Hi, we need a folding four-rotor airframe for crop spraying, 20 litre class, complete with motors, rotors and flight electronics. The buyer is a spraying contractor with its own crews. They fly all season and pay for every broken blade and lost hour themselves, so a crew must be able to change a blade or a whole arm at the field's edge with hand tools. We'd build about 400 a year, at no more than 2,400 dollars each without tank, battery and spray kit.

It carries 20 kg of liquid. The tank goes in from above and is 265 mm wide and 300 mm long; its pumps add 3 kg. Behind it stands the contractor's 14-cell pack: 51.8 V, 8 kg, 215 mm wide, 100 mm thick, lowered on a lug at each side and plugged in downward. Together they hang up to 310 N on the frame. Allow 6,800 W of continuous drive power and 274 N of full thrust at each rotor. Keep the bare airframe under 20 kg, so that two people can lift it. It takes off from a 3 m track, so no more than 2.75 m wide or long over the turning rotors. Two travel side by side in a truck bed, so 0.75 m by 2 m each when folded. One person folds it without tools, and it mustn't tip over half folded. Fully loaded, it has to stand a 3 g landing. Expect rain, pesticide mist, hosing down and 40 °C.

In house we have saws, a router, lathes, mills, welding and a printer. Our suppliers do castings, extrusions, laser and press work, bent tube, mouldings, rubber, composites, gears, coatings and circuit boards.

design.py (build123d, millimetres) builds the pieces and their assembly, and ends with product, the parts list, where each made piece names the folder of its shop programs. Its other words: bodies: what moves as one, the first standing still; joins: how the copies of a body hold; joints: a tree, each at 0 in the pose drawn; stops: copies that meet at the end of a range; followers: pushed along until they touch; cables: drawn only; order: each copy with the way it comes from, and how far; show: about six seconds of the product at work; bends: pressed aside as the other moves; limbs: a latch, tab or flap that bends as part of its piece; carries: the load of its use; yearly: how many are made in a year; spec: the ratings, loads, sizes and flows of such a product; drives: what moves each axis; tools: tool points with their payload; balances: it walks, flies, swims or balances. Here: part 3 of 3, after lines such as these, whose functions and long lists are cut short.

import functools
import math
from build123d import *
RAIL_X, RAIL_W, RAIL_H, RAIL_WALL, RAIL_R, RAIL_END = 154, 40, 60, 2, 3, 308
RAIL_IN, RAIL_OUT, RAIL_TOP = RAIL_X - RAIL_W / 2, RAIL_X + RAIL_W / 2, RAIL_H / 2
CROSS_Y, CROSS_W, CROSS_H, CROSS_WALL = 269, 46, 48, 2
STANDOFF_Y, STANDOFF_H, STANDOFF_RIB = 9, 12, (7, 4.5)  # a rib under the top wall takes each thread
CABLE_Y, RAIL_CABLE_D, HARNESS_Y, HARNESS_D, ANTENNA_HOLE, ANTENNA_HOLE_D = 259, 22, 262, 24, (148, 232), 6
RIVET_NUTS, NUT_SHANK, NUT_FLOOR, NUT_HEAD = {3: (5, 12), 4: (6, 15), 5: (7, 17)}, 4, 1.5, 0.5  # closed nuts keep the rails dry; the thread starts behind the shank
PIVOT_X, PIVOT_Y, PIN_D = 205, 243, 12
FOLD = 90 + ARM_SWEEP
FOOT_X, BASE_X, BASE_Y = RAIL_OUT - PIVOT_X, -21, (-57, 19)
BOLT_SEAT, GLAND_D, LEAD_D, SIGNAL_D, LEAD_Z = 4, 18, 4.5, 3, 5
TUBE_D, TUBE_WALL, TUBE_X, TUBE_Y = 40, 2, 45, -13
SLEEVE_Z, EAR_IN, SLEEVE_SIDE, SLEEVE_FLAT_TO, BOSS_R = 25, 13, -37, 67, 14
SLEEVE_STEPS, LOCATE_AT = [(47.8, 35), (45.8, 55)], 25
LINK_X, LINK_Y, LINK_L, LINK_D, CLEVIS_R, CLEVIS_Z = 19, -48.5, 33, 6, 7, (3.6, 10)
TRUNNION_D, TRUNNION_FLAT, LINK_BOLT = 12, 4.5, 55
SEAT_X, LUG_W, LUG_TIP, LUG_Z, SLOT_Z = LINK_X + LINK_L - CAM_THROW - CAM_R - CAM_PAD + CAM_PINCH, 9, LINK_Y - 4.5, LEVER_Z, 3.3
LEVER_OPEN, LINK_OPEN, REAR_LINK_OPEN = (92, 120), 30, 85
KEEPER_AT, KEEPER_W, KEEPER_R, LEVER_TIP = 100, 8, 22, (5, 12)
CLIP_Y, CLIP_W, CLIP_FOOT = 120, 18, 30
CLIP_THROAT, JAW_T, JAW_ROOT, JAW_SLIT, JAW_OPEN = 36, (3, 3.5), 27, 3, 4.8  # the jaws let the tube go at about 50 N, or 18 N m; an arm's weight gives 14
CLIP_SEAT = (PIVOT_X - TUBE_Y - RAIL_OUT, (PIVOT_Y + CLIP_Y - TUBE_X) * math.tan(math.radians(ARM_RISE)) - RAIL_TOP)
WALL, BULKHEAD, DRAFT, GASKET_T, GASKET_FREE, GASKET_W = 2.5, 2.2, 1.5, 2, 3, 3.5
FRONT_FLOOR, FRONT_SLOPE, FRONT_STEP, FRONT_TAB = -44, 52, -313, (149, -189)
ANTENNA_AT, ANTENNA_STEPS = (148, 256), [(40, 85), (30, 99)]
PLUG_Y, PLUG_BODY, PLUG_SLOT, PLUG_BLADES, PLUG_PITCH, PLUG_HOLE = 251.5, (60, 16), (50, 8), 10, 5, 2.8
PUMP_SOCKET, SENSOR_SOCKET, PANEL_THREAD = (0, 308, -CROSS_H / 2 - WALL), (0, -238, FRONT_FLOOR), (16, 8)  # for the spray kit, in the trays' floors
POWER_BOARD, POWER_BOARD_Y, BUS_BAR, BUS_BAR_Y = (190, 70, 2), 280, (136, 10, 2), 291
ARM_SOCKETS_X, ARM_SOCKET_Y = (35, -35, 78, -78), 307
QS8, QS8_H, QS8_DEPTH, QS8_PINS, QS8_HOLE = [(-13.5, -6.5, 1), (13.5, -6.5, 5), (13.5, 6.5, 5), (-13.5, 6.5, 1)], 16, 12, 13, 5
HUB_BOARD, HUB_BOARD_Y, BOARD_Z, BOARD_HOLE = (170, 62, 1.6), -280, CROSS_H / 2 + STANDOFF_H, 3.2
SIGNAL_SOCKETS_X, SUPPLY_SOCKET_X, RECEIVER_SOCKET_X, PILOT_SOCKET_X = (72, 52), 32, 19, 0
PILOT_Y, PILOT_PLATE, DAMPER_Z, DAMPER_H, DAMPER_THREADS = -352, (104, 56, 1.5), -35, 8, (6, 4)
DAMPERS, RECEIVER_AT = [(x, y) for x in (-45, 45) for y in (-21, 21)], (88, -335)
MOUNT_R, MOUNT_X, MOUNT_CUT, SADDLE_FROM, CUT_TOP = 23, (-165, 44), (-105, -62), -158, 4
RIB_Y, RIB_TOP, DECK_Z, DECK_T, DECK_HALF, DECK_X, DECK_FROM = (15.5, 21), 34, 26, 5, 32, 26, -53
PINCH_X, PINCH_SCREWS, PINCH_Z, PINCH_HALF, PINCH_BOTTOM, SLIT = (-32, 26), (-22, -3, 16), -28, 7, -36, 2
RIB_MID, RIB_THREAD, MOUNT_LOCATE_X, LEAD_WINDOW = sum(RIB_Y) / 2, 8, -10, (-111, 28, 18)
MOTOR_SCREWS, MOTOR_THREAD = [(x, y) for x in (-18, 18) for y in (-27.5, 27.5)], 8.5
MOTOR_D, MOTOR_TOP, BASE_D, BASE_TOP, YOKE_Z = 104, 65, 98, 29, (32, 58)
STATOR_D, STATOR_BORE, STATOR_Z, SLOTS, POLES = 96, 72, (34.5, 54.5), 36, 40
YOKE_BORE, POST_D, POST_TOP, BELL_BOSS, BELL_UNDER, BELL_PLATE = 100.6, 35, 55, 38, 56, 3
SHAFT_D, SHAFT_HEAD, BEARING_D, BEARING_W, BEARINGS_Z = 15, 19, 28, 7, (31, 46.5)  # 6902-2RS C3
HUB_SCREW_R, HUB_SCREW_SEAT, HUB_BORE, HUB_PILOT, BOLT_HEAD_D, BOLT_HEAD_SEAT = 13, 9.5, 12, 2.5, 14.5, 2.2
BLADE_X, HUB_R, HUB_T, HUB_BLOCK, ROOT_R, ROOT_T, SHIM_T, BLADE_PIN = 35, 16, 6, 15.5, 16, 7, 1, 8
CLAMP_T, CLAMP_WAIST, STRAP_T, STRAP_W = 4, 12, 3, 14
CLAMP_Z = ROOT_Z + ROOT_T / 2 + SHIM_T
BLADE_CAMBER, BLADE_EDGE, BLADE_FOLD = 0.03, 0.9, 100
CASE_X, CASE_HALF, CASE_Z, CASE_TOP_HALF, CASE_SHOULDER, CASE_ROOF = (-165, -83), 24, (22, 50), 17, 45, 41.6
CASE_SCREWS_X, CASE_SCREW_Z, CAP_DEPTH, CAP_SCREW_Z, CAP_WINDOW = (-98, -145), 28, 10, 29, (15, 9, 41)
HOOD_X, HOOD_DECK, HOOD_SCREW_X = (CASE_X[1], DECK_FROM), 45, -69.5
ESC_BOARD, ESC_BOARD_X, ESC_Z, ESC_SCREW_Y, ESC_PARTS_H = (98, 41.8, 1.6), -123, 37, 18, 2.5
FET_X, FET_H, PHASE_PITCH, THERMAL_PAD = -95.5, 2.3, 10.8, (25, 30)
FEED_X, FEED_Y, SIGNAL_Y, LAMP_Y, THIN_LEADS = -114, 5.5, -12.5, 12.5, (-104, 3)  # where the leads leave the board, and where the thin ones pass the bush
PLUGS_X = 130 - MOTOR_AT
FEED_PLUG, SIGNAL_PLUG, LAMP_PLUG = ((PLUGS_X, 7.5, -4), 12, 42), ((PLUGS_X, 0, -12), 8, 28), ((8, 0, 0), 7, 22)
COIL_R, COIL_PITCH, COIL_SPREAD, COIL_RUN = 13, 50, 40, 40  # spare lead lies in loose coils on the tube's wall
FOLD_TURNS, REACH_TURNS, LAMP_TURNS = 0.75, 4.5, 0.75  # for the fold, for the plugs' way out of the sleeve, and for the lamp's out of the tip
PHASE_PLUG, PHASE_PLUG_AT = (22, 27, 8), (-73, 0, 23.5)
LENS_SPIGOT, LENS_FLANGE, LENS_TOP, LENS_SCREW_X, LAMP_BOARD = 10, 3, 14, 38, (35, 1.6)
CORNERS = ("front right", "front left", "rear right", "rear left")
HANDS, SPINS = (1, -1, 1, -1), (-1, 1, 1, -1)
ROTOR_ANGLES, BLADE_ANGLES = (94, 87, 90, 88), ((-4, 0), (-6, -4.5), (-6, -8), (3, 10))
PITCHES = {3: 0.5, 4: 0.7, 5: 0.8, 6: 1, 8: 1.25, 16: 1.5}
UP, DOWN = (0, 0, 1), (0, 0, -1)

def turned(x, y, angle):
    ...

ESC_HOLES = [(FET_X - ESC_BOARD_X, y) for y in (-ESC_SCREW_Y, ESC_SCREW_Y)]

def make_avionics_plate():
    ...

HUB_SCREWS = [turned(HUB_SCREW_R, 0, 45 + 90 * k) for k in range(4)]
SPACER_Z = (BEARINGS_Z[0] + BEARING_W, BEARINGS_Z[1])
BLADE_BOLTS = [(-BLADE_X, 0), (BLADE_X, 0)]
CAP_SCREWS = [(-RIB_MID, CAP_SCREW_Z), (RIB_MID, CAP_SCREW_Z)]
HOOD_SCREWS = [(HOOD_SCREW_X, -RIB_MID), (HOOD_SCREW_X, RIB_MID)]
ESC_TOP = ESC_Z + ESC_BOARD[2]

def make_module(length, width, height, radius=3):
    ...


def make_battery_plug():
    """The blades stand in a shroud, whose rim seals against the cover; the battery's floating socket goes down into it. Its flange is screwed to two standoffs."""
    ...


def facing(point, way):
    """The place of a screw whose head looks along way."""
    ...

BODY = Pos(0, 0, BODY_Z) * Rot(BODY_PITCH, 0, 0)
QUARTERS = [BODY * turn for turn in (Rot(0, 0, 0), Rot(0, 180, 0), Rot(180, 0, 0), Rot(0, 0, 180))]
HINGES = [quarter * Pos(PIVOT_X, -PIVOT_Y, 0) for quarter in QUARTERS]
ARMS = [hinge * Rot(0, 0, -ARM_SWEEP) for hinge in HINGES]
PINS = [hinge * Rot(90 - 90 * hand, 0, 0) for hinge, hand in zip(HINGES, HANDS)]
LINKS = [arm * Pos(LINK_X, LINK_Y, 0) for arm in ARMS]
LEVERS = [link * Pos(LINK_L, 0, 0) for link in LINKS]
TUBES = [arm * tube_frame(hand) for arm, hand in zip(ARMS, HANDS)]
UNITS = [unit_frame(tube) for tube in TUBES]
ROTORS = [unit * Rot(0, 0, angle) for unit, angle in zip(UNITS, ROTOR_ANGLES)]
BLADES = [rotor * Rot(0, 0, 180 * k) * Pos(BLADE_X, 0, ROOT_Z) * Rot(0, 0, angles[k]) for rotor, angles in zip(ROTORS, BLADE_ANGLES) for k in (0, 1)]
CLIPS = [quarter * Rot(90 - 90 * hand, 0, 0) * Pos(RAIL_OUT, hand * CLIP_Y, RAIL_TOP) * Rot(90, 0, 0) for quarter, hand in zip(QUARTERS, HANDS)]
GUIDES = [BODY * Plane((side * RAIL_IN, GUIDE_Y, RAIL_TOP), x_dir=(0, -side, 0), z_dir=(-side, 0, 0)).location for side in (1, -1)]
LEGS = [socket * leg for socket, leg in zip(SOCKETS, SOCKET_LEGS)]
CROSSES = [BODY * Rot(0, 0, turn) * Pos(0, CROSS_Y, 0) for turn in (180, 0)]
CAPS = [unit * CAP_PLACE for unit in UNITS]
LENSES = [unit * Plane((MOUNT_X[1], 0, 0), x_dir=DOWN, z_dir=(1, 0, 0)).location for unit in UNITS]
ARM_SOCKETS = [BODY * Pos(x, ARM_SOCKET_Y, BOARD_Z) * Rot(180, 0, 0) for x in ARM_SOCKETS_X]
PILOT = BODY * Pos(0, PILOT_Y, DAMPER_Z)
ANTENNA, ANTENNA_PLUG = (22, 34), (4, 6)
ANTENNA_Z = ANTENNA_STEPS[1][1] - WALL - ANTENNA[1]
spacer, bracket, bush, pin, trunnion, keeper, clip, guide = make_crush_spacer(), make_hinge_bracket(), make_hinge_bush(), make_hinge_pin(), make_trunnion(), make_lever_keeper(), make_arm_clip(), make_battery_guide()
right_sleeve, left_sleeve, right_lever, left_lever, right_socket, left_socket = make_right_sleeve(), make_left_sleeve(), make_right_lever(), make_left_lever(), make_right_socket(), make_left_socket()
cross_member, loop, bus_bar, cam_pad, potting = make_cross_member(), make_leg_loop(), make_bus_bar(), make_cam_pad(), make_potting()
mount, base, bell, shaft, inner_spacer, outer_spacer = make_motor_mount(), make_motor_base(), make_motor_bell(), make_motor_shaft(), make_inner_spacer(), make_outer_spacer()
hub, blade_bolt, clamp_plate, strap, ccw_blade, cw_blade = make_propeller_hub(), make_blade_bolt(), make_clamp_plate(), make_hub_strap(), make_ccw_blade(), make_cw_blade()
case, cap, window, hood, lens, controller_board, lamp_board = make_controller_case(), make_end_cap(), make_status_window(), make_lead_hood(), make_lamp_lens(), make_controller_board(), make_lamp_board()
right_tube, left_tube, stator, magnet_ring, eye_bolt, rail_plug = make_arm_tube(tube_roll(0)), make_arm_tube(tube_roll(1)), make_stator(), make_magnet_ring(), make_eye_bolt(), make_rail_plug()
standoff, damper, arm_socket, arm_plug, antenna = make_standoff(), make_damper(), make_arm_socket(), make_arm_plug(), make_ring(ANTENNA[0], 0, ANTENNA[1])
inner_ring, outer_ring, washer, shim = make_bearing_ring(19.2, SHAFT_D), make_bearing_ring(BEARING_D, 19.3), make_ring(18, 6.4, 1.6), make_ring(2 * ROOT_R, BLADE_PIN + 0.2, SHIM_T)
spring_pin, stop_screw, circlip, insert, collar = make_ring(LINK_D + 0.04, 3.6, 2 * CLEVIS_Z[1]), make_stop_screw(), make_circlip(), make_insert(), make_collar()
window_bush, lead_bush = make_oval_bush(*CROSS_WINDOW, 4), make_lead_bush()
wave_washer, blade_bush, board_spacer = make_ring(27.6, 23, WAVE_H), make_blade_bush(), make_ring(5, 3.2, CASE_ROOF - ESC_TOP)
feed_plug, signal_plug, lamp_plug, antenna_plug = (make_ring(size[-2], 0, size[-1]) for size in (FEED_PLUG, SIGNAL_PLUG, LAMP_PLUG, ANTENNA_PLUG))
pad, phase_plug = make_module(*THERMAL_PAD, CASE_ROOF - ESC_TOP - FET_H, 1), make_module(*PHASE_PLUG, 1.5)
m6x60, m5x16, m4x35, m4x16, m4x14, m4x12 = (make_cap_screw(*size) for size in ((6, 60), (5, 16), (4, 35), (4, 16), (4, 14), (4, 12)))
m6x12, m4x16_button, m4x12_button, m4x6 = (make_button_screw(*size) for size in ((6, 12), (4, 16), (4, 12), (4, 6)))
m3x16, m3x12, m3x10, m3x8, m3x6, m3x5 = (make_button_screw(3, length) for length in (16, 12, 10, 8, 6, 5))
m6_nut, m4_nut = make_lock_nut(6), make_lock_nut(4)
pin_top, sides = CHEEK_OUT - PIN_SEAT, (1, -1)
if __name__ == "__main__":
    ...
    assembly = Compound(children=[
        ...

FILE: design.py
        BODY * Pos(0, PLUG_Y, BOARD_Z + POWER_BOARD[2]) * make_battery_plug(),  # Battery plug-1
        *[at * arm_socket for at in ARM_SOCKETS],  # Arm socket
        *[at * Pos(0, 0, QS8_H) * arm_plug for at in ARM_SOCKETS],  # Arm plug
        *[BODY * Pos(side * ANTENNA_AT[0], ANTENNA_AT[1], ANTENNA_Z) * antenna for side in sides],  # Satellite antenna
        *[BODY * facing((side * ANTENNA_AT[0], ANTENNA_AT[1], ANTENNA_Z), DOWN) * antenna_plug for side in sides],  # Antenna plug
        *[PILOT * Pos(x, y, 0) * insert for x, y in DAMPERS],  # Damper insert
        *[PILOT * Pos(x, y, 0) * damper for x, y in DAMPERS],  # Damper
        PILOT * Pos(0, 0, DAMPER_H) * make_avionics_plate(),  # Avionics plate-1
        *[PILOT * Pos(x, y, DAMPER_H + PILOT_PLATE[2]) * m3x5 for x, y in DAMPERS],  # Damper screw
        PILOT * Pos(0, 0, DAMPER_H + PILOT_PLATE[2]) * make_module(72, 48, 20),  # Flight controller-1
        BODY * Pos(*RECEIVER_AT, FRONT_FLOOR + WALL) * make_module(30, 46, 13),  # Radio receiver-1
        *[at * right_sleeve for at in ARMS[::2]],  # Right sleeve
        *[at * left_sleeve for at in ARMS[1::2]],  # Left sleeve
        *[at * facing((0, 0, side * SLEEVE_Z), (0, 0, side)) * bush for at in ARMS for side in sides],  # Hinge bush
        *[at * Plane((SEAT_X, LINK_Y, 0), x_dir=(0, 1, 0), z_dir=(1, 0, 0)).location * cam_pad for at in ARMS],  # Cam pad
        *[at * right_tube for at in UNITS[::2]],  # Right tube
        *[at * left_tube for at in UNITS[1::2]],  # Left tube
        *[at * facing((LOCATE_AT, SLEEVE_STEPS[0][0] / 2, 0), (0, 1, 0)) * m4x6 for at in TUBES],  # Sleeve screw
        *[at * Plane((KEEPER_AT, 0, 0), x_dir=(0, -1, 0), z_dir=(1, 0, 0)).location * keeper for at in TUBES],  # Lever keeper
        *[at * mount for at in UNITS],  # Motor mount
        *[at * facing((x, PINCH_HALF, PINCH_Z), (0, 1, 0)) * m4x14 for at in UNITS for x in PINCH_SCREWS],  # Pinch screw
        *[at * facing((MOUNT_LOCATE_X, MOUNT_R, 0), (0, 1, 0)) * m3x5 for at in UNITS],  # Mount screw
        *[at * Pos(LEAD_WINDOW[0], 0, MOUNT_R + 1) * lead_bush for at in UNITS],  # Lead bush
        *[at * base for at in UNITS],  # Motor base
        *[at * facing((x, y, DECK_Z - DECK_T), DOWN) * m4x12 for at in UNITS for x, y in MOTOR_SCREWS],  # Motor screw
        *[at * stator for at in UNITS],  # Stator
        *[at * Pos(0, 0, z) * outer_ring for at in UNITS for z in BEARINGS_Z],  # Bearing outer ring
        *[at * outer_spacer for at in UNITS],  # Outer spacer
        *[at * Pos(0, 0, SPACER_Z[0]) * wave_washer for at in UNITS],  # Wave washer
        *[at * Pos(0, 0, BEARINGS_Z[0]) * circlip for at in UNITS],  # Circlip
        *[at * Pos(ESC_BOARD_X, 0, ESC_Z) * controller_board for at in UNITS],  # Controller board
        *[at * facing((ESC_BOARD_X + x, y, ESC_Z), DOWN) * m3x10 for at in UNITS for x, y in ESC_HOLES],  # Controller screw
        *[at * Pos(ESC_BOARD_X + x, y, ESC_TOP) * board_spacer for at in UNITS for x, y in ESC_HOLES],  # Controller spacer
        *[at * Pos(FET_X, 0, ESC_TOP + FET_H) * pad for at in UNITS],  # Thermal pad
        *[at * potting for at in UNITS],  # Potting
        *[at * facing((FEED_PLUG[0][0], side * FEED_PLUG[0][1], FEED_PLUG[0][2]), (1, 0, 0)) * feed_plug for at in UNITS for side in sides],  # Feed plug
        *[at * facing(SIGNAL_PLUG[0], (1, 0, 0)) * signal_plug for at in UNITS],  # Signal plug
        *[at * facing(LAMP_PLUG[0], (1, 0, 0)) * lamp_plug for at in UNITS],  # Lamp plug
        *[at * Pos(*PHASE_PLUG_AT) * phase_plug for at in UNITS],  # Phase plug
        *[at * case for at in UNITS],  # Controller case

        *[at * facing((x, side * CASE_HALF, CASE_SCREW_Z), (0, side, 0)) * m3x8 for at in UNITS for side in sides for x in CASE_SCREWS_X],  # Case screw
        *[at * cap for at in CAPS],  # End cap
        *[at * Pos(0, CAP_WINDOW[2], CAP_DEPTH - 1) * window for at in CAPS],  # Status window
        *[at * Pos(x, y, 2) * m3x8 for at in CAPS for x, y in CAP_SCREWS],  # Cap screw
        *[at * hood for at in UNITS],  # Lead hood
        *[at * Pos(x, y, HOOD_DECK) * m3x16 for at in UNITS for x, y in HOOD_SCREWS],  # Hood screw
        *[at * lens for at in LENSES],  # Lamp lens
        *[at * Pos(0, 0, -LAMP_BOARD[1]) * lamp_board for at in LENSES],  # Lamp board
        *[at * facing((LENS_SCREW_X, side * MOUNT_R, 0), (0, side, 0)) * m3x5 for at in UNITS for side in sides],  # Lens screw
        *[at * bell for at in ROTORS],  # Motor bell
        *[at * magnet_ring for at in ROTORS],  # Magnet ring
        *[at * shaft for at in ROTORS],  # Motor shaft
        *[at * Pos(0, 0, z) * inner_ring for at in ROTORS for z in BEARINGS_Z],  # Bearing inner ring
        *[at * inner_spacer for at in ROTORS],  # Inner spacer
        *[at * facing((0, 0, BEARINGS_Z[0]), DOWN) * washer for at in ROTORS],  # Shaft washer
        *[at * facing((0, 0, BEARINGS_Z[0] - 1.6), DOWN) * m6x12 for at in ROTORS],  # Shaft screw
        *[at * Pos(0, 0, MOTOR_TOP) * hub for at in ROTORS],  # Propeller hub
        *[at * Pos(x, y, MOTOR_TOP + HUB_SCREW_SEAT) * m4x16 for at in ROTORS for x, y in HUB_SCREWS],  # Hub screw
        *[at * Pos(x, y, MOTOR_TOP + BOLT_HEAD_SEAT) * blade_bolt for at in ROTORS for x, y in BLADE_BOLTS],  # Blade bolt
        *[at * Pos(x, y, z) * shim for at in ROTORS for z in (MOTOR_TOP + HUB_T, CLAMP_Z - SHIM_T) for x, y in BLADE_BOLTS],  # Blade washer
        *[at * Pos(0, 0, CLAMP_Z) * clamp_plate for at in ROTORS],  # Clamp plate
        *[at * Pos(0, 0, CLAMP_Z + CLAMP_T) * strap for at in ROTORS],  # Hub strap
        *[at * Pos(x, y, CLAMP_Z + CLAMP_T + STRAP_T) * m6_nut for at in ROTORS for x, y in BLADE_BOLTS],  # Blade nut
        *[at * ccw_blade for at in BLADES[2:6]],  # CCW blade
        *[at * cw_blade for at in BLADES[:2] + BLADES[6:]],  # CW blade
        *[at * Pos(0, 0, -ROOT_T / 2) * blade_bush for at in BLADES],  # Blade bush
    ])


# ---------------------------------------------------------------- product

def point(at, x=0, y=0, z=0):
    return [round(v, 3) for v in (at * Pos(x, y, z)).position]


def heading(at, x, y, z):
    return [round(v, 5) for v in ((at * Pos(x, y, z)).position - at.position).normalized()]


def of(name, k, each=1):
    """The copies of a piece that belong to corner k."""
    return [f"{name}-{k * each + i + 1}" for i in range(each)]


def every(name, count):
    return of(name, 0, count)


def handed(name, k):
    return f"{'Right' if HANDS[k] > 0 else 'Left'} {name}-{k // 2 + 1}"


def blades(k):
    return of("CCW blade", k - 1, 2) if SPINS[k] > 0 else of("CW blade", k // 3, 2)


def thread(d, start, end, male=False):
    return {"male": male, "d": d, "pitch": PITCHES[d], "from": list(start), "to": list(end)}


def made(name, material, finish, **more):
    return name, {"folder": name.lower().replace(" ", "_"), "material": material, "finish": finish, **more}


def bought(name, what, finish="stainless steel", **more):
    return name, {"bought": what, "finish": finish, **more}


ALU, HARD_ALU, PROFILE, NYLON, STAINLESS = "aluminium 6061-T6", "aluminium 7075-T6", "aluminium 6063-T6", "PA6-GF30", "stainless steel 420"
BLACK, BLACK_PLASTIC, RED, SILVER, DARK = "black anodised", "#1a1a1c plastic", "#d5131b plastic", "aluminium", "blackened steel"
TUBE_NAME, MOTOR_NAME = "carbon fibre tube 40 x 36 x 712, cut and drilled", "frameless outrunner motor 9620, 36 slots, 40 poles, 100 rpm/V, 52 V 1700 W"

pieces = dict([
    made("Right rail", ALU, SILVER), made("Left rail", ALU, SILVER), made("Cross member", PROFILE, SILVER), made("Crush spacer", ALU, SILVER),
    made("Hinge bracket", HARD_ALU, BLACK), made("Right sleeve", HARD_ALU, BLACK), made("Left sleeve", HARD_ALU, BLACK),
    made("Hinge pin", STAINLESS, "stainless steel"), made("Hinge bush", "phosphor bronze", "bronze"),
    made("Right lever", HARD_ALU, BLACK), made("Left lever", HARD_ALU, BLACK), made("Trunnion", STAINLESS, "stainless steel"), made("Cam pad", "phosphor bronze", "bronze"),
    made("Lever keeper", "TPU", BLACK_PLASTIC),  # 64 Shore D
    made("Arm clip", NYLON, BLACK_PLASTIC), made("Battery guide", NYLON, BLACK_PLASTIC), made("Plug rest", "PA12", BLACK_PLASTIC),
    made("Right socket", ALU, BLACK), made("Left socket", ALU, BLACK), made("Leg loop", ALU, SILVER),
    made("Front cover", "ASA", RED), made("Front tray", "ASA", RED), made("Rear cover", "ASA", RED), made("Rear tray", "ASA", RED),
    *(made(name, "foam", "#a8141a rubber") for name in ("Front gasket", "Rear gasket", "Plug gasket", "Collar")),  # closed-cell red silicone sponge with an adhesive back
    made("Power board", "FR4", "green"), made("Signal board", "FR4", "green"), made("Controller board", "FR4", "green"), made("Lamp board", "FR4", "white"),
    made("Bus bar", "copper", "copper"), made("Avionics plate", "aluminium 5052-H32", BLACK),
    made("Motor mount", PROFILE, BLACK), made("Motor base", ALU, BLACK), made("Motor bell", ALU, BLACK), made("Motor shaft", STAINLESS, "stainless steel"),
    made("Inner spacer", ALU, SILVER), made("Outer spacer", ALU, SILVER),
    made("Propeller hub", ALU, BLACK), made("Blade bolt", STAINLESS, "stainless steel"), made("Clamp plate", ALU, BLACK), made("Hub strap", ALU, BLACK),
    made("CCW blade", NYLON, "#2b2b2e plastic"), made("CW blade", NYLON, "#2b2b2e plastic"),
    made("Controller case", PROFILE, BLACK), made("End cap", NYLON, BLACK_PLASTIC), made("Status window", "acrylic", "white plastic"), made("Lead hood", NYLON, BLACK_PLASTIC), made("Lamp lens", "PC", "clear"),
    bought("Right tube", TUBE_NAME, "#232325 plastic", material="carbon fibre", grams=260), bought("Left tube", TUBE_NAME + ", left hand", "#232325 plastic", material="carbon fibre", grams=260),
    bought("Stator", MOTOR_NAME, "copper", material="electrical steel", grams=440), bought("Magnet ring", MOTOR_NAME, DARK, material="steel", grams=155),
    bought("Bearing outer ring", "BEARING 6902"), bought("Bearing inner ring", "BEARING 6902"),
    bought("Blade washer", "PTFE thrust washer 8 x 32 x 1", "#38383a plastic", material="PTFE", grams=1.6),  # the blade nuts set their friction to 0.5 N m
    bought("Blade bush", "knurled moulding-in bush 8 x 14 x 7", "brass", material="brass", grams=6),
    bought("Wave washer", "wave spring washer for a 28 mm bearing, 3 free, 90 N at 1.5", material="stainless spring steel 301", grams=0.5, flexible=True),
    bought("Thermal pad", "silicone thermal gap pad 25 x 30 x 1, 6 W/mK", "grey rubber", material="silicone", grams=2.5),  # drawn as squeezed; its own tack holds it on the case
    bought("Potting", "soft two-part polyurethane potting compound, 1.2 W/mK", "dark grey rubber", material="TPU", grams=65),  # a drop of clear compound joins status lamp and window
    bought("Controller spacer", "round spacer 3.2 x 5 x 3", SILVER, material="aluminium", grams=0.1),
    bought("Latch link", "eye bolt DIN 444 M6 x 55, 8.8, black zinc-nickel", DARK, material="steel", grams=17, threads=[thread(6, (LINK_BOLT, 0, 0), (LINK_BOLT - 18, 0, 0), True)]),
    bought("Disc springs", "stack of 8 disc springs DIN 2093 A 12.5, nested in pairs, 6.8 free, 1.2 kN at 6.0", material="stainless spring steel 301", grams=4),
    bought("Link ring", "push-on retaining washer for a 6 mm shaft", material="stainless spring steel 301", grams=0.2),
    bought("Cable roller", "round spacer 12.2 x 22 x 25.6", BLACK_PLASTIC, material="acetal (POM)", grams=9),
    bought("Link pin", "coiled spring pin ISO 8748 6 x 20", material="stainless steel", grams=3), bought("Stop screw", "ISO4017 M6x8"), bought("Link nut", "ISO7040 M6"),
    bought("Circlip", "circlip DIN 472 28 x 1.2", material="stainless spring steel 301", grams=1.8, flexible=True),
    bought("Pin washer", "large washer ISO 7093 M6", material="stainless steel", grams=3), bought("Shaft washer", "large washer ISO 7093 M6", material="stainless steel", grams=3),
    bought("Rail plug", "tube end plug 60 x 40", BLACK_PLASTIC, material="LDPE", grams=10), bought("Vent membrane", "self-adhesive membrane vent 7.6 mm, on a polyester backing", "white plastic", material="PET", grams=0.02),
    *(bought(f"{use} rivet nut", f"closed-end blind rivet nut M{d}, small countersunk head", material="stainless steel", grams=d - 2, threads=[thread(d, (0, 0, NUT_SHANK), (0, 0, RIVET_NUTS[d][1] - NUT_FLOOR))])
      for use, d in (("Socket", 5), ("Clip", 4), ("Guide", 4), ("Tray", 4), ("Load cell", 4), ("Cover", 3))),
    *(bought(name, what, "black rubber", material="rubber EPDM", grams=grams) for name, what, grams in (
        ("Cable gland", "slit three-hole gland insert 19 x 10", 3), ("Antenna grommet", "slit rubber grommet 2 x 6 x 2", 0.2), ("Harness grommet", "rubber grommet 20 x 24 x 2", 1),
        ("Window bush", "rubber edge trim for a 72 x 20 slot", 1), ("Lead bush", "slit four-hole gland insert for a 28 x 18 slot", 4))),
    bought("Skid sleeve", "EPDM foam tube 21 x 30 x 157", "black rubber", material="foam", grams=20), bought("Rear skid sleeve", "EPDM foam tube 21 x 30 x 262", "black rubber", material="foam", grams=33),
    bought("Standoff", "hexagon standoff M3 x 12, male and female", "brass", material="brass", grams=2.5, threads=[thread(3, (0, 0, 0), (0, 0, -5), True), thread(3, (0, 0, STANDOFF_H), (0, 0, STANDOFF_H - 7))]),
    bought("Damper", "anti-vibration mount 8 x 8, M3 male and female", "blue rubber", material="silicone", grams=1.5, threads=[thread(3, (0, 0, 0), (0, 0, -DAMPER_THREADS[0]), True), thread(3, (0, 0, DAMPER_H), (0, 0, DAMPER_H - DAMPER_THREADS[1]))]),
    bought("Battery plug", "shrouded blade connector for a 14-cell pack, 10 blades, anti-spark, 60 V 200 A, 500 A for 3 s", "dark grey plastic", material="brass", grams=45),
    bought("Arm socket", "QS8 board socket, keyed, 60 V 120 A", BLACK_PLASTIC, material="PA6", grams=14), bought("Arm plug", "QS8 cable plug, keyed, 60 V 120 A", BLACK_PLASTIC, material="PA6", grams=14),
    # Each plug in a lead is drawn mated, as one piece
    *(bought(name, what, BLACK_PLASTIC, material="PA6", grams=grams) for name, what, grams in (
        ("Feed plug", "AS150 shrouded bullet connector, mated pair, keyed by gender, 60 V 150 A", 14), ("Phase plug", "sealed three-pole 6 mm bullet connector, mated pair, keyed, 60 V 120 A", 18),
        ("Signal plug", "sealed five-pole connector, mated pair, keyed, 2 A", 3), ("Lamp plug", "sealed two-pole connector, mated pair, keyed, 2 A", 2))),
    *(bought(name, f"M12 panel socket with sealing cap, {what}, IP67", "nickel", material="brass", grams=20, threads=[thread(PANEL_THREAD[0], (0, 0, 0), (0, 0, PANEL_THREAD[1]), True)])
      for name, what in (("Pump socket", "L-coded, 63 V 16 A"), ("Sensor socket", "A-coded, 8 poles, 2 A"))),
    bought("Socket seal", "sealing washer 16 x 20 x 1", "black rubber", material="rubber EPDM", grams=0.2),
    bought("Panel nut", "lock nut M16 x 1.5", "nickel", material="brass", grams=3, threads=[thread(PANEL_THREAD[0], (0, 0, 0), (0, 0, 3))]),
    bought("Antenna plug", "MMCX coaxial plug", "brass", material="brass", grams=0.5),
    bought("Flight controller", "flight controller module with inertial unit, compass, barometer and satellite receiver, 12 V 5 W", "dark grey paint", material="aluminium", grams=110),
    bought("Radio receiver", "radio receiver module 2.4 GHz, 12 V 2 W", "dark grey plastic", material="ABS", grams=25),
    bought("Satellite antenna", "helical satellite antenna 22 x 34", "dark grey plastic", material="ABS", grams=18),
    bought("Cover insert", "INSERT M3x4", "brass"), bought("Damper insert", "INSERT M3x4", "brass"), bought("Blade nut", "ISO7040 M6"), bought("Leg nut", "ISO10511 M4"),
    # Dark screws are of class 12.9 with a black zinc flake coat, bright ones of A2. Each that has no lock nut has a nylon locking patch
    bought("Hinge bolt", "ISO4762 M6x60", DARK), bought("Socket screw", "ISO4762 M5x16"), bought("Leg bolt", "ISO4762 M4x35"), bought("Motor screw", "ISO4762 M4x12", DARK),
    bought("Pinch screw", "ISO4762 M4x14", DARK), bought("Hub screw", "ISO4762 M4x16", DARK), *(bought(name, "ISO7380 M6x12") for name in ("Pin screw", "Shaft screw")),
    *(bought(name, "ISO7380 M4x12", DARK) for name in ("Guide screw", "Tray screw")), bought("Clip screw", "ISO7380 M4x16", DARK),
    bought("Sleeve screw", "ISO7380 M4x6", DARK), bought("Hood screw", "ISO7380 M3x16"),
    *(bought(name, "ISO7380 M3x8") for name in ("Post screw", "Case screw", "Cap screw")), bought("Cover screw", "ISO7380 M3x12"),
    *(bought(name, "ISO7380 M3x10") for name in ("Plug screw", "Controller screw")), bought("Board screw", "ISO7380 M3x6"),
    *(bought(name, "ISO7380 M3x5") for name in ("Mount screw", "Damper screw", "Lens screw")),
])

RAILS = ["Right rail-1", "Left rail-1"]
bodies, joints, stops, bends, limbs, followers, drives = {"frame": []}, [], [], [], [], [], []
joins = [
    *([plug, rail, "press"] for plug, rail in zip(every("Rail plug", 4), RAILS * 2)),
    # The rivet nuts are upset behind the wall, and drawn without their bulge
    *([nut, rail, "crimp"] for k, rail in enumerate(RAILS * 2) for nut in of("Clip rivet nut", k, 3)),
    *([nut, rail, "crimp"] for k, rail in enumerate(RAILS) for nut in of("Socket rivet nut", k, 8) + of("Guide rivet nut", k, 2) + of("Load cell rivet nut", k, 2) + of("Cover rivet nut", k, 2)),
    *([nut, f"Cross member-{k + 1}", "crimp"] for k in (0, 1) for nut in of("Tray rivet nut", k, 4)),
    *([grommet, rail, "press"] for grommet, rail in zip(every("Antenna grommet", 2) + every("Harness grommet", 4), RAILS * 3)),
    *([collar, rail, "glue"] for collar, rail in zip(every("Collar", 4), RAILS * 2)),
    *([bush, f"Cross member-{k + 1}", "press"] for k in (0, 1) for bush in of("Window bush", k, 2)),
    *([sleeve, f"Leg loop-{k + 1}", "press"] for k in (0, 1) for sleeve in of("Skid sleeve", k) + of("Rear skid sleeve", k)),
    # The inserts are knurled and melted in
    *([insert, cover, "press"] for insert, cover in zip(every("Cover insert", 6), ["Front cover-1"] * 4 + ["Rear cover-1"] * 2)),
    *([insert, "Front tray-1", "press"] for insert in every("Damper insert", 4)),
    ["Front gasket-1", "Front tray-1", "glue"], ["Rear gasket-1", "Rear cover-1", "glue"], ["Plug gasket-1", "Battery plug-1", "glue"], ["Vent membrane-1", "Front cover-1", "glue"],
    ["Flight controller-1", "Avionics plate-1", "glue"], ["Radio receiver-1", "Front tray-1", "glue"],  # on double-sided tape
    *([antenna, "Rear cover-1", "glue"] for antenna in every("Satellite antenna", 2)),
    *([part, "Power board-1", "solder"] for part in ["Battery plug-1", *every("Bus bar", 2), *every("Arm socket", 4)]),
]


def hinge(name, on, at, **more):
    return {"name": name, "type": "hinge", "on": on, "moves": name, "at": point(at), "axis": heading(at, *UP), **more}


def unlatched(k):
    """What is set before arm k folds: lever and link out of the way, both blades laid along the arm."""
    name, turn = CORNERS[k], ROTOR_ANGLES[k]
    return {f"{name} lever": -45, f"{name} link": -LINK_OPEN, f"{name} blade 1": -turn - BLADE_ANGLES[k][0], f"{name} blade 2": 180 - turn - BLADE_ANGLES[k][1]}


for k, name in enumerate(CORNERS):
    one = lambda piece: f"{piece}-{k + 1}"
    sleeve, tube, lever, clip = handed("sleeve", k), handed("tube", k), handed("lever", k), f"Arm clip-{k + 1}"
    bodies[f"{name} arm"] = [sleeve, tube, *(copy for piece, each in (
        ("Hinge bush", 2), ("Sleeve screw", 1), ("Lever keeper", 1), ("Motor mount", 1), ("Pinch screw", 3), ("Mount screw", 1), ("Motor base", 1), ("Motor screw", 4), ("Stator", 1),
        ("Bearing outer ring", 2), ("Outer spacer", 1), ("Circlip", 1), ("Lead bush", 1), ("Controller board", 1), ("Controller screw", 2), ("Thermal pad", 1), ("Controller case", 1), ("Case screw", 4), ("End cap", 1),
        ("Cam pad", 1), ("Wave washer", 1), ("Controller spacer", 2), ("Potting", 1), ("Feed plug", 2), ("Signal plug", 1), ("Lamp plug", 1), ("Phase plug", 1),
        ("Status window", 1), ("Cap screw", 2), ("Lead hood", 1), ("Hood screw", 2), ("Lamp lens", 1), ("Lamp board", 1), ("Lens screw", 2)) for copy in of(piece, k, each))]
    bodies[f"{name} rotor"] = [copy for piece, each in (
        ("Motor bell", 1), ("Magnet ring", 1), ("Motor shaft", 1), ("Bearing inner ring", 2), ("Inner spacer", 1), ("Shaft washer", 1), ("Shaft screw", 1), ("Propeller hub", 1),
        ("Hub screw", 4), ("Blade bolt", 2), ("Blade washer", 4), ("Clamp plate", 1), ("Hub strap", 1), ("Blade nut", 2)) for copy in of(piece, k, each)]
    bodies[f"{name} link"], bodies[f"{name} lever"] = [one(piece) for piece in ("Latch link", "Link ring", "Trunnion", "Disc springs", "Link nut")], [lever]
    front_folded = {f"{CORNERS[k - 2]} arm": FOLD, **{j: v for j, v in unlatched(k - 2).items() if "blade" in j}} if k > 1 else {}
    joints += [
        hinge(f"{name} arm", "frame", HINGES[k], range=[0, FOLD], after={**front_folded, **unlatched(k)}, holds_by=[lever, one("Cam pad")]),
        hinge(f"{name} link", "frame", LINKS[k], range=[-(REAR_LINK_OPEN if k > 1 else LINK_OPEN), 0], after={f"{name} lever": -45}, holds_by=[lever, one("Cam pad")]),
        hinge(f"{name} lever", f"{name} link", LEVERS[k], range=[-LEVER_OPEN[k // 2], 0], holds_by=[one("Lever keeper"), lever]),
        hinge(f"{name} rotor", f"{name} arm", UNITS[k] * Pos(0, 0, MOTOR_TOP)),
    ]
    for i, blade in enumerate(blades(k)):
        bodies[f"{name} blade {i + 1}"] = [blade, of("Blade bush", k, 2)[i]]
        joints.append(hinge(f"{name} blade {i + 1}", f"{name} rotor", BLADES[2 * k + i], range=[way * BLADE_FOLD - BLADE_ANGLES[k][i] for way in (-1, 1)], holds_by=[of("Blade washer", k, 4)[3 - i], blade]))
    stops += [{"joint": f"{name} arm", "at": 0, "between": [sleeve, of("Stop screw", k, 2)[0]]}, {"joint": f"{name} arm", "at": FOLD, "between": [tube, clip]}]
    bends.append([one("Lever keeper"), lever])
    for jaw, side in ((f"{name} outer jaw", 1), (f"{name} inner jaw", -1)):
        (x, y), r = CLIP_SEAT, TUBE_D / 2
        low, high = sorted((y + side * (CLIP_THROAT / 2 - 0.1), y + side * (r + 2 * JAW_T[0])))
        limbs.append({"name": jaw, "of": clip, "box": [[JAW_ROOT + 1, low, -CLIP_W], [x + r, high, CLIP_W]], "at": point(CLIPS[k], JAW_ROOT, y + side * (r + JAW_T[0] / 2)), "axis": heading(CLIPS[k], 0, 0, side), "range": [0, JAW_OPEN]})
        followers.append({"joint": jaw, "between": [clip, tube], "toward": -1})
    drives.append({"joint": f"{name} rotor", "by": [one("Stator"), one("Magnet ring")], "rated": 5.8, "peak": 11.3, "speed": 3973 * 6, "brake": False})
    joins += [
        [one("Cable gland"), one("Hinge bracket"), "press"], [one("Lead bush"), one("Motor mount"), "press"], [one("Link pin"), one("Hinge bracket"), "press"], [one("Arm plug"), one("Arm socket"), "press"],
        *([bush, sleeve, "press"] for bush in of("Hinge bush", k, 2)), [tube, sleeve, "glue"], [one("Lever keeper"), tube, "glue"], [one("Motor mount"), tube, "clamp"],
        [one("Stator"), one("Motor base"), "glue"], *([outer, one("Motor base"), "glue"] for outer in of("Bearing outer ring", k, 2)), [one("Circlip"), one("Motor base"), "snap"],
        [one("Thermal pad"), one("Controller case"), "glue"], [one("Status window"), one("End cap"), "glue"], [one("Lamp board"), one("Lamp lens"), "glue"],
        [one("Magnet ring"), one("Motor bell"), "glue"], [one("Motor shaft"), one("Motor bell"), "press"], *([inner, one("Motor shaft"), "press"] for inner in of("Bearing inner ring", k, 2)),
        *([bolt, one("Propeller hub"), "press"] for bolt in of("Blade bolt", k, 2)), *([bush, blade, "overmould"] for bush, blade in zip(of("Blade bush", k, 2), blades(k))),
        [one("Cam pad"), sleeve, "glue"], [one("Link ring"), one("Latch link"), "press"],
        *([one("Potting"), one(piece), "glue"] for piece in ("Controller case", "End cap", "Lead hood")),
    ]


def put(copies, at=None, way=UP, travel=30, **more):
    """A step of the assembly: the copies come from that way of the frame at."""
    step = {"put": [copies] if isinstance(copies, str) else copies, **more}
    return {**step, "from": heading(at, *way), "travel": travel} if at else step


def group(name, steps, at, way, travel):
    return [{"group": name, "steps": steps}, put(f"@{name}", at, way, travel)]


PLUS_X, MINUS_X, PLUS_Y, MINUS_Y = (1, 0, 0), (-1, 0, 0), (0, 1, 0), (0, -1, 0)


def corner_steps(k):
    """Arm k with its power unit, pinned into its bracket, and then its latch."""
    name, unit, one = CORNERS[k], UNITS[k], lambda piece: f"{piece}-{k + 1}"
    outer, inner, bushes, case_screws, lens_screws = of("Bearing outer ring", k, 2), of("Bearing inner ring", k, 2), of("Hinge bush", k, 2), of("Case screw", k, 4), of("Lens screw", k, 2)
    bell = [put(one("Motor bell")), put(one("Motor shaft"), unit, UP, 40), put(one("Magnet ring"), unit, DOWN, 30)]
    motor = [put(one("Motor base")), put([outer[1], inner[1]], unit, DOWN, 35), put([one("Outer spacer"), one("Inner spacer")], unit, DOWN, 30), put(one("Wave washer"), unit, DOWN, 30),
             put([outer[0], inner[0]], unit, DOWN, 20), put(one("Circlip"), unit, DOWN, 15), put(one("Stator"), unit, UP, 30), *group(f"{name} bell", bell, unit, UP, 35), put(one("Shaft washer"), unit, DOWN, 12), put(one("Shaft screw"), unit, DOWN, 25)]
    controller = [put(one("Controller case")), put([one("Thermal pad"), *of("Controller spacer", k, 2)], unit, DOWN, 25), put(one("Controller board"), unit, DOWN, 25), put(of("Controller screw", k, 2), unit, DOWN, 30),
                  *group(f"{name} cap", [put(one("End cap")), put(one("Status window"), unit, MINUS_X, 5)], unit, MINUS_X, 15), put(one("Lead hood"), unit, PLUS_X, 15), put(one("Potting"), in_place="poured")]
    arm = [
        put(handed("sleeve", k)), put(bushes[0], ARMS[k], UP, 20), put(bushes[1], ARMS[k], DOWN, 20), put(one("Cam pad"), ARMS[k], PLUS_X, 10),
        put(handed("tube", k), unit, PLUS_X, 75), put(one("Sleeve screw"), TUBES[k], PLUS_Y, 15),
        put(one("Lever keeper"), unit, PLUS_X, 610), put(one("Motor mount"), unit, PLUS_X, 200), put(one("Mount screw"), unit, PLUS_Y, 20), put(of("Pinch screw", k, 3), unit, PLUS_Y, 40),
        put([*of("Feed plug", k, 2), one("Signal plug"), one("Lamp plug")], unit, PLUS_X, 600), put(one("Lead bush"), unit, UP, 25),
        # The hood covers the phase plug: motor and controller are plugged together on the bench, and go on at once.
        {"group": f"{name} motor", "steps": motor}, {"group": f"{name} controller", "steps": controller}, put([f"@{name} motor", one("Phase plug"), f"@{name} controller"], unit, UP, 45),
        put(of("Motor screw", k, 4), unit, DOWN, 60), put(case_screws[:2], unit, PLUS_Y, 15), put(case_screws[2:], unit, MINUS_Y, 15),
        put(of("Cap screw", k, 2), unit, MINUS_X, 20), put(of("Hood screw", k, 2), unit, UP, 30),
        *group(f"{name} lamp", [put(one("Lamp lens")), put(one("Lamp board"), unit, MINUS_X, 15)], unit, PLUS_X, 25), put(lens_screws[0], unit, PLUS_Y, 12), put(lens_screws[1], unit, MINUS_Y, 12),
    ]
    latch = [put(handed("lever", k)), put(one("Trunnion"), ARMS[k], UP, 30), put(one("Disc springs"), ARMS[k], MINUS_Y, 20), put(one("Link nut"), ARMS[k], MINUS_Y, 20),
             *group(f"{name} link", [put(one("Latch link")), put(one("Link ring"), ARMS[k], PLUS_X, 35)], ARMS[k], MINUS_X, 40)]
    return [*group(f"{name} arm", arm, ARMS[k], PLUS_X, 90), put(one("Cable roller"), ARMS[k], PLUS_Y, 40), put(one("Hinge pin"), PINS[k], DOWN, 70), put(one("Pin washer"), PINS[k], UP, 10), put(one("Pin screw"), PINS[k], UP, 20),
            *group(f"{name} latch", latch, HINGES[k], MINUS_Y, 40), put(one("Link pin"), ARMS[k], UP, 50)]


def propeller_steps(k):
    at, one, washers = UNITS[k], lambda piece: f"{piece}-{k + 1}", of("Blade washer", k, 4)
    return [*group(f"{CORNERS[k]} hub", [put(one("Propeller hub")), put(of("Blade bolt", k, 2), at, DOWN, 35)], at, UP, 15), put(of("Hub screw", k, 4), at, UP, 30),
            put(washers[:2], at), *(step for blade, bush in zip(blades(k), of("Blade bush", k, 2)) for step in group(f"moulded {blade}", [put(bush), put(blade, at)], at, UP, 30)),
            put(washers[2:], at), put(one("Clamp plate"), at), put(one("Hub strap"), at), put(of("Blade nut", k, 2), at)]


def leg_steps(k):
    """The sockets on side k while their screws lie open, then the loop."""
    loop, leg = f"Leg loop-{k + 1}", LEGS[2 * k]
    sleeved = [put(loop), *(put(f"{name}-{k + 1}", along=loop) for name in ("Skid sleeve", "Rear skid sleeve"))]
    return [put(every(("Right socket", "Left socket")[k], 2), BODY, DOWN), put(of("Socket screw", k, 8), BODY, DOWN, 150),
            *group(f"legs {k + 1}", sleeved, leg, UP, 45), put(of("Leg bolt", k, 2), leg, PLUS_X, 40), put(of("Leg nut", k, 2), leg, MINUS_X, 10)]


def rail_steps(k):
    """Rail k on the bench: rivet nuts, seals, and the spacers, each in both walls."""
    return [put(RAILS[k]), put(of("Load cell rivet nut", k, 2) + of("Cover rivet nut", k, 2) + of("Antenna grommet", k), BODY, UP, 20), put(of("Socket rivet nut", k, 8), BODY, DOWN, 20),
            put(of("Guide rivet nut", k, 2), GUIDES[k], UP, 20), *(put(of("Clip rivet nut", i, 3)[0], CLIPS[i], PLUS_Y, 20) for i in (k, k + 2)),
            put(of("Clip rivet nut", k, 3)[1:] + of("Clip rivet nut", k + 2, 3)[1:], QUARTERS[k], PLUS_X, 20),
            put(every("Harness grommet", 4)[k::2] + every("Collar", 4)[k::2], QUARTERS[k], MINUS_X, 10), put(of("Crush spacer", k, 4) + of("Crush spacer", k + 2, 4), QUARTERS[k], PLUS_X, 45)]


def cross_steps(k):
    fitted = [put(f"Cross member-{k + 1}"), put(of("Tray rivet nut", k, 4), BODY, DOWN, 20), put(of("Window bush", k, 2), CROSSES[k], PLUS_Y, 10)]
    return group(f"cross member {k + 1}", fitted, BODY, MINUS_X, 30)


def bracket_steps(k):
    at = HINGES[k]
    return [put(f"Hinge bracket-{k + 1}", at, PLUS_X, 20), put(of("Hinge bolt", k, 4), at, PLUS_X, 140), put(of("Stop screw", k, 2), at, PLUS_X, 90),
            put(f"Cable gland-{k + 1}", at, PLUS_X, 90), put(f"Rail plug-{k + 1}", at, MINUS_Y, 15)]


power_board = [put("Power board-1"), put(["Battery plug-1", "Bus bar-1"], BODY), put(["Bus bar-2", *every("Arm socket", 4)], BODY, DOWN), put("Plug gasket-1", BODY)]
front_tray = [put("Front tray-1"), put(every("Damper insert", 4), BODY), put(every("Damper", 4), BODY), put("Avionics plate-1", BODY), put(every("Damper screw", 4), BODY),
              put(["Flight controller-1", "Radio receiver-1"], BODY, UP, 80), put("Front gasket-1", BODY, UP, 80), put("Socket seal-1", BODY, DOWN), put("Sensor socket-1", BODY, DOWN), put("Panel nut-1", BODY)]
rear_tray = [put("Rear tray-1"), put("Socket seal-2", BODY, DOWN), put("Pump socket-1", BODY, DOWN), put("Panel nut-2", BODY)]
rear_cover = [put("Rear cover-1"), put([*of("Cover insert", 2, 2), *every("Satellite antenna", 2), "Rear gasket-1"], BODY, DOWN, 70), put(every("Antenna plug", 2), BODY, DOWN, 40)]
order = [
    *rail_steps(0), *cross_steps(0), *bracket_steps(0), *cross_steps(1), *bracket_steps(2),
    *group("left rail", rail_steps(1), BODY, MINUS_X, 30), *bracket_steps(1), *bracket_steps(3),
    *leg_steps(0), *leg_steps(1),
    *(step for k in range(4) for step in corner_steps(k)),
    *(step for k, at in enumerate(CLIPS) for step in (put(f"Arm clip-{k + 1}", at, (1, 1, 0), 50), put(of("Clip screw", k, 3)[0], at, PLUS_Y, 15), put(of("Clip screw", k, 3)[1:], at, PLUS_X, 60))),
    put(every("Standoff", 8), BODY), put(["Signal board-1", "Plug rest-1"], BODY), *group("power board", power_board, BODY, UP, 50), put(every("Board screw", 6) + every("Plug screw", 2), BODY), put(every("Arm plug", 4), BODY, DOWN, 60),
    *group("front tray", front_tray, BODY, DOWN, 80), *group("rear tray", rear_tray, BODY, DOWN, 80), put(every("Tray screw", 8), BODY, DOWN),
    *group("front cover", [put("Front cover-1"), put([*every("Cover insert", 4), "Vent membrane-1"], BODY, DOWN, 80)], BODY, UP, 100), *group("rear cover", rear_cover, BODY, UP, 40),
    put(every("Post screw", 6), BODY, DOWN, 90), put(every("Cover screw", 4), BODY, UP, 60),
    *(step for k, at in enumerate(GUIDES) for step in (put(f"Battery guide-{k + 1}", at), put(of("Guide screw", k, 2), at))),
    *(step for k in range(4) for step in propeller_steps(k)),
]


# Supply rails, and what they feed:
# - 51.8 V from the 14-cell pack (not fitted; it carries the main fuse and the cells' protection), 116 A in loaded hover and 445 A for seconds: battery plug,
#   bus bars of the power board, and for each arm a keyed 120 A plug, two 12 AWG leads in a braided sleeve and two 150 A feed plugs to its controller board
#   (29 A in hover, 111 A for 3 s). Its 100 V bridge feeds the stator by three 12 AWG leads and a 120 A plug: 50 A in hover, 61 A rated, 118 A at peak.
# - 51.8 V 10 A, fused on the power board, to the pump socket under the rear tray: pumps and nozzles of the spray kit.
# - 12 V 1 A from the fused converter on the power board: one cable through the right rail to the signal board, and from there to flight controller and radio receiver (0.6 A),
#   to the 5 V of the arms' signal lines (0.1 A), and to the sensor socket under the front tray (0.2 A, with CAN for the load cells, two pump pulses, flow and level).
# - 12 V and 3.3 V from each controller board's own converters: its gate drivers, its processor, and a two-core lead with a plug to the lamp board at the arm's tip.
# - Signals: a five-core cable with a plug (5 V, return, pulse, CAN) from the signal board to each controller board, isolated there, so that it carries no motor current;
#   a coaxial lead from each satellite antenna's plug to the flight controller, with a loop that lets the rear cover lift.
# - All boards are lacquered, and the controller boards potted
# - The rotors have no brake and no encoder. They stop when disarmed by radio or when the signal is lost; pulling the battery isolates the machine.
def route(body, at, *points):
    return [[body, point(at, *p), heading(at, *way)] for p, way in points]


def on_side(side, *points):
    """Points in the frame, given for the right-hand side."""
    return route("frame", BODY, *(((side * p[0], p[1], p[2]), (side * way[0], way[1], way[2])) for p, way in points))


def coiled(end, turns, pole=0):
    """Quarter turns of a lead along the tube, which end at its side; plus and minus lie on either side of the signal cable."""
    places = [(end + COIL_PITCH * i / 4, pole * COIL_SPREAD + 90 * (1 - i)) for i in range(-round(4 * turns), 1)]
    return [((x, *turned(0, -COIL_R, angle)), (COIL_PITCH / math.tau, *turned(-COIL_R, 0, angle))) for x, angle in places]


def up_the_arm(k, pole, plug):
    """From the gland past the hinge's roller to a plug in the tube, with plus uppermost. The coil gives what folding draws."""
    arm, z, lane = f"{CORNERS[k]} arm", pole * math.copysign(LEAD_Z, heading(HINGES[k], *UP)[2]), PIVOT_Y - CABLE_Y
    at_wall = (PLUGS_X - 2 * COIL_RUN - FOLD_TURNS * COIL_PITCH, *turned(COIL_R, 0, pole * COIL_SPREAD))
    return [*route("frame", HINGES[k], ((FOOT_X - 2, lane, z), PLUS_X), ((BASE_X, lane, z), PLUS_X)), *route(arm, ARMS[k], ((24, -16, z), PLUS_X)),
            *in_unit(k, (at_wall, PLUS_X), *coiled(PLUGS_X - COIL_RUN, FOLD_TURNS, pole), (plug, PLUS_X))]


def to_the_window(k, pole, plug):
    """A lead of the controller, from its plug through its coil and along the tube."""
    return in_unit(k, (plug, PLUS_X), *coiled(REACH_END, REACH_TURNS, pole), *(((x, *plug[1:]), PLUS_X) for x in (REACH_END + COIL_RUN, RISE_X)))


def in_unit(k, *points):
    return route(f"{CORNERS[k]} arm", UNITS[k], *points)


def plug_ends(plug, side=1):
    (x, y, z), _, length = plug
    return (x, side * y, z), (x + length, side * y, z)


def cable(d, colour, *parts):
    return {"d": d, "finish": f"{colour} rubber", "through": [p for part in parts for p in part]}


PLUG_END, CROSS_MOUTH, BOARD_TOP = BOARD_Z - QS8_H - 10, CROSS_Y + CROSS_W / 2, BOARD_Z + HUB_BOARD[2] + 2
SIGNAL_EDGE, PILOT_FACE = HUB_BOARD_Y - HUB_BOARD[1] / 2, PILOT_Y + 24
REACH_END, RISE_X = PLUGS_X + FEED_PLUG[2] + COIL_RUN + REACH_TURNS * COIL_PITCH, FEED_X - 22


def from_signal_board(side, x, z, y):
    """Forward off the board's edge, down and back through the front cross member, into the rail."""
    return on_side(side, ((x, SIGNAL_EDGE, BOARD_TOP), MINUS_Y), ((x, SIGNAL_EDGE - 16, 21), DOWN), ((x, SIGNAL_EDGE + 2, z), PLUS_Y), ((x, -CROSS_MOUTH + 6, z), PLUS_Y),
                   ((x + 24, y, z), PLUS_X), ((RAIL_IN + 2, y, z), PLUS_X))


cables = []

for k, side in enumerate(HANDS):
    for pole, colour in ((1, "red"), (-1, "black")):
        x, front = abs(ARM_SOCKETS_X[k]) + side * pole * QS8_PINS / 2, k < 2
        lane, z = (HARNESS_Y - 4, 2.5 * pole) if front else (HARNESS_Y + 1, LEAD_Z * pole)
        start = on_side(side, ((x, ARM_SOCKET_Y, PLUG_END), DOWN), ((x, ARM_SOCKET_Y - 15, PLUG_END - 15), MINUS_Y), ((x + 28, lane, z), PLUS_X), ((RAIL_IN + 2, lane, z), PLUS_X))
        rail = on_side(side, ((RAIL_X - 1, lane - 17, z), MINUS_Y), ((RAIL_X - 1, 19 - CABLE_Y, LEAD_Z * pole), MINUS_Y)) if front else []
        inlet, outlet = plug_ends(FEED_PLUG, pole)
        cables.append(cable(LEAD_D, colour, start, rail, up_the_arm(k, pole, inlet)))
        cables.append(cable(LEAD_D, colour, to_the_window(k, pole, outlet), in_unit(k, ((FEED_X, pole * FEED_Y, 19), UP), ((FEED_X, pole * FEED_Y, ESC_Z), UP))))
    if k < 2:
        cables.append(cable(SIGNAL_D, "grey", from_signal_board(side, SIGNAL_SOCKETS_X[0], 0, -HARNESS_Y - 2), up_the_arm(k, 0, SIGNAL_PLUG[0])))
    else:
        rail = on_side(side, ((RAIL_X + 5, 20 - CABLE_Y, 0), PLUS_Y), ((RAIL_X + 5, CABLE_Y - 13, 0), PLUS_Y))
        cables.append(cable(SIGNAL_D, "grey", from_signal_board(side, SIGNAL_SOCKETS_X[1], 0, 5 - HARNESS_Y), rail, up_the_arm(k, 0, SIGNAL_PLUG[0])))
    (x, y), (lamp_in, lamp_out) = THIN_LEADS, plug_ends(LAMP_PLUG)
    cables += [cable(SIGNAL_D, "grey", to_the_window(k, 0, plug_ends(SIGNAL_PLUG)[1]), in_unit(k, ((x, -y, 15), UP), ((x, -y, MOUNT_R), UP), ((FEED_X, SIGNAL_Y, ESC_Z), UP))),
               cable(2, "white", in_unit(k, ((FEED_X, LAMP_Y, ESC_Z), DOWN), ((x, y, MOUNT_R), DOWN), ((x, y, 15), DOWN), *coiled(lamp_in[0] - COIL_RUN, LAMP_TURNS), (lamp_in, PLUS_X))),
               cable(2, "white", in_unit(k, (lamp_out, PLUS_X), ((MOUNT_X[1] - LAMP_BOARD[1], 0, 0), PLUS_X)))]
    (x, _, z), (length, width, height) = PHASE_PLUG_AT, PHASE_PLUG
    for lane, colour in ((-1, "blue"), (0, "yellow"), (1, "orange")):
        inlet, outlet = ((x + end * length / 2, lane * width / 3, z + height / 2) for end in (-1, 1))
        cables += [cable(LEAD_D, colour, in_unit(k, ((FET_X, lane * PHASE_PITCH, ESC_Z), DOWN), (inlet, PLUS_X))),
                   cable(LEAD_D, colour, in_unit(k, (outlet, PLUS_X), ((-BASE_D / 2, lane * 5, DECK_Z + 1), PLUS_X), ((-STATOR_D / 2 + 5, lane * 5, BASE_TOP), (2, 0, 1))))]
for side in (1, -1):
    x, y = ANTENNA_AT
    antenna = on_side(side, ((x, y, ANTENNA_Z - ANTENNA_PLUG[1]), DOWN), ((x - 4, y + 16, 47), PLUS_Y), ((x + 6, y + 27, 46), PLUS_X), ((x + 16, y + 14, 45), MINUS_Y), ((x + 14, y - 16, 44), (-1, -2, 0)),
                      ((*ANTENNA_HOLE, RAIL_TOP + 2), DOWN), ((*ANTENNA_HOLE, RAIL_TOP - 4), DOWN), ((RAIL_X - 2, ANTENNA_HOLE[1] - 18, 10), MINUS_Y),
                      ((RAIL_X - 2, 14 - CABLE_Y, 10), MINUS_Y), ((RAIL_IN + 2, -HARNESS_Y, 7), MINUS_X), ((50, -CABLE_Y - 8, 7), MINUS_X), ((30, -CROSS_MOUTH + 4, 4), MINUS_Y),
                      ((30, -CROSS_MOUTH - 2, 4), MINUS_Y), ((28, PILOT_FACE, -14), MINUS_Y))
    cables.append(cable(2, "black", antenna))
cables += [
    cable(3.5, "black", from_signal_board(1, SUPPLY_SOCKET_X, -6, -HARNESS_Y), on_side(1, ((RAIL_X - 6, 12 - CABLE_Y, -7), PLUS_Y), ((RAIL_X - 6, CABLE_Y - 12, -8), PLUS_Y), ((RAIL_IN + 2, HARNESS_Y - 3, -7), MINUS_X),
          ((84, HARNESS_Y + 1, -7), MINUS_X), ((57, CROSS_MOUTH - 2, -4), PLUS_Y), ((57, ARM_SOCKET_Y, 13), UP), ((57, ARM_SOCKET_Y, BOARD_Z), UP))),
    cable(4, "grey", on_side(1, ((PILOT_SOCKET_X, SIGNAL_EDGE, BOARD_TOP), MINUS_Y), ((0, PILOT_Y + 6, 14), DOWN), ((0, PILOT_Y + 6, DAMPER_Z + DAMPER_H + PILOT_PLATE[2] + 20), DOWN))),
    cable(2.5, "grey", on_side(1, ((RECEIVER_SOCKET_X, SIGNAL_EDGE, BOARD_TOP), MINUS_Y), ((55, -345, 22), (1, 0, -0.6)), ((*RECEIVER_AT, FRONT_FLOOR + WALL + 13), DOWN))),
    cable(5, "black", on_side(1, ((*PUMP_SOCKET[:2], BOARD_Z), DOWN), ((*PUMP_SOCKET[:2], PUMP_SOCKET[2] + PANEL_THREAD[1]), DOWN))),
    cable(3.5, "grey", on_side(1, ((0, SIGNAL_EDGE + HUB_BOARD[1], BOARD_TOP), PLUS_Y), ((0, SENSOR_SOCKET[1] + 12, 15), DOWN), ((*SENSOR_SOCKET[:2], FRONT_FLOOR + PANEL_THREAD[1]), DOWN))),
]

latches = lambda lever, link: {f"{name} {part}": angle for name in CORNERS for part, angle in (("lever", lever), ("link", link))}
arms = lambda names, angle: {f"{name} arm": angle for name in names}
props = lambda folded: {joint: angle * folded for k in range(4) for joint, angle in unlatched(k).items() if "blade" in joint}
spin = lambda turns: {f"{name} rotor": 360 * turns * way for name, way in zip(CORNERS, SPINS)}

product = {
    "name": "Folding four-rotor agricultural spraying airframe",
    "yearly": 400,
    "pieces": pieces, "bodies": bodies, "joins": joins, "joints": joints, "stops": stops, "bends": bends, "limbs": limbs, "followers": followers, "drives": drives, "cables": cables, "order": order,
    "balances": True,  # it flies
    "tools": [{"on": "Right rail-1", "at": point(BODY, 0, -20, -RAIL_TOP), "payload_kg": 20}],  # the tank hangs between both rails
    "carries": [{"on": RAILS, "newtons": 310}],  # full tank, pumps and battery
    "show": [
        {"move": spin(5), "seconds": 3},
        {"move": {**latches(-60, 0), **props(1)}, "seconds": 0.7}, {"move": latches(-45, -LINK_OPEN), "seconds": 0.3},
        {"move": arms(CORNERS[:2], FOLD), "seconds": 1.2}, {"move": arms(CORNERS[2:], FOLD), "seconds": 1.2},
    ],
    "spec": {"grams": 16000, "volts": 51.8, "watts": 6800,
             "loads": [{"on": f"Motor base-{k + 1}", "newtons": 274, "way": heading(at, *UP), "at": point(at, 0, 0, POST_TOP)} for k, at in enumerate(UNITS)]},  # full thrust
}
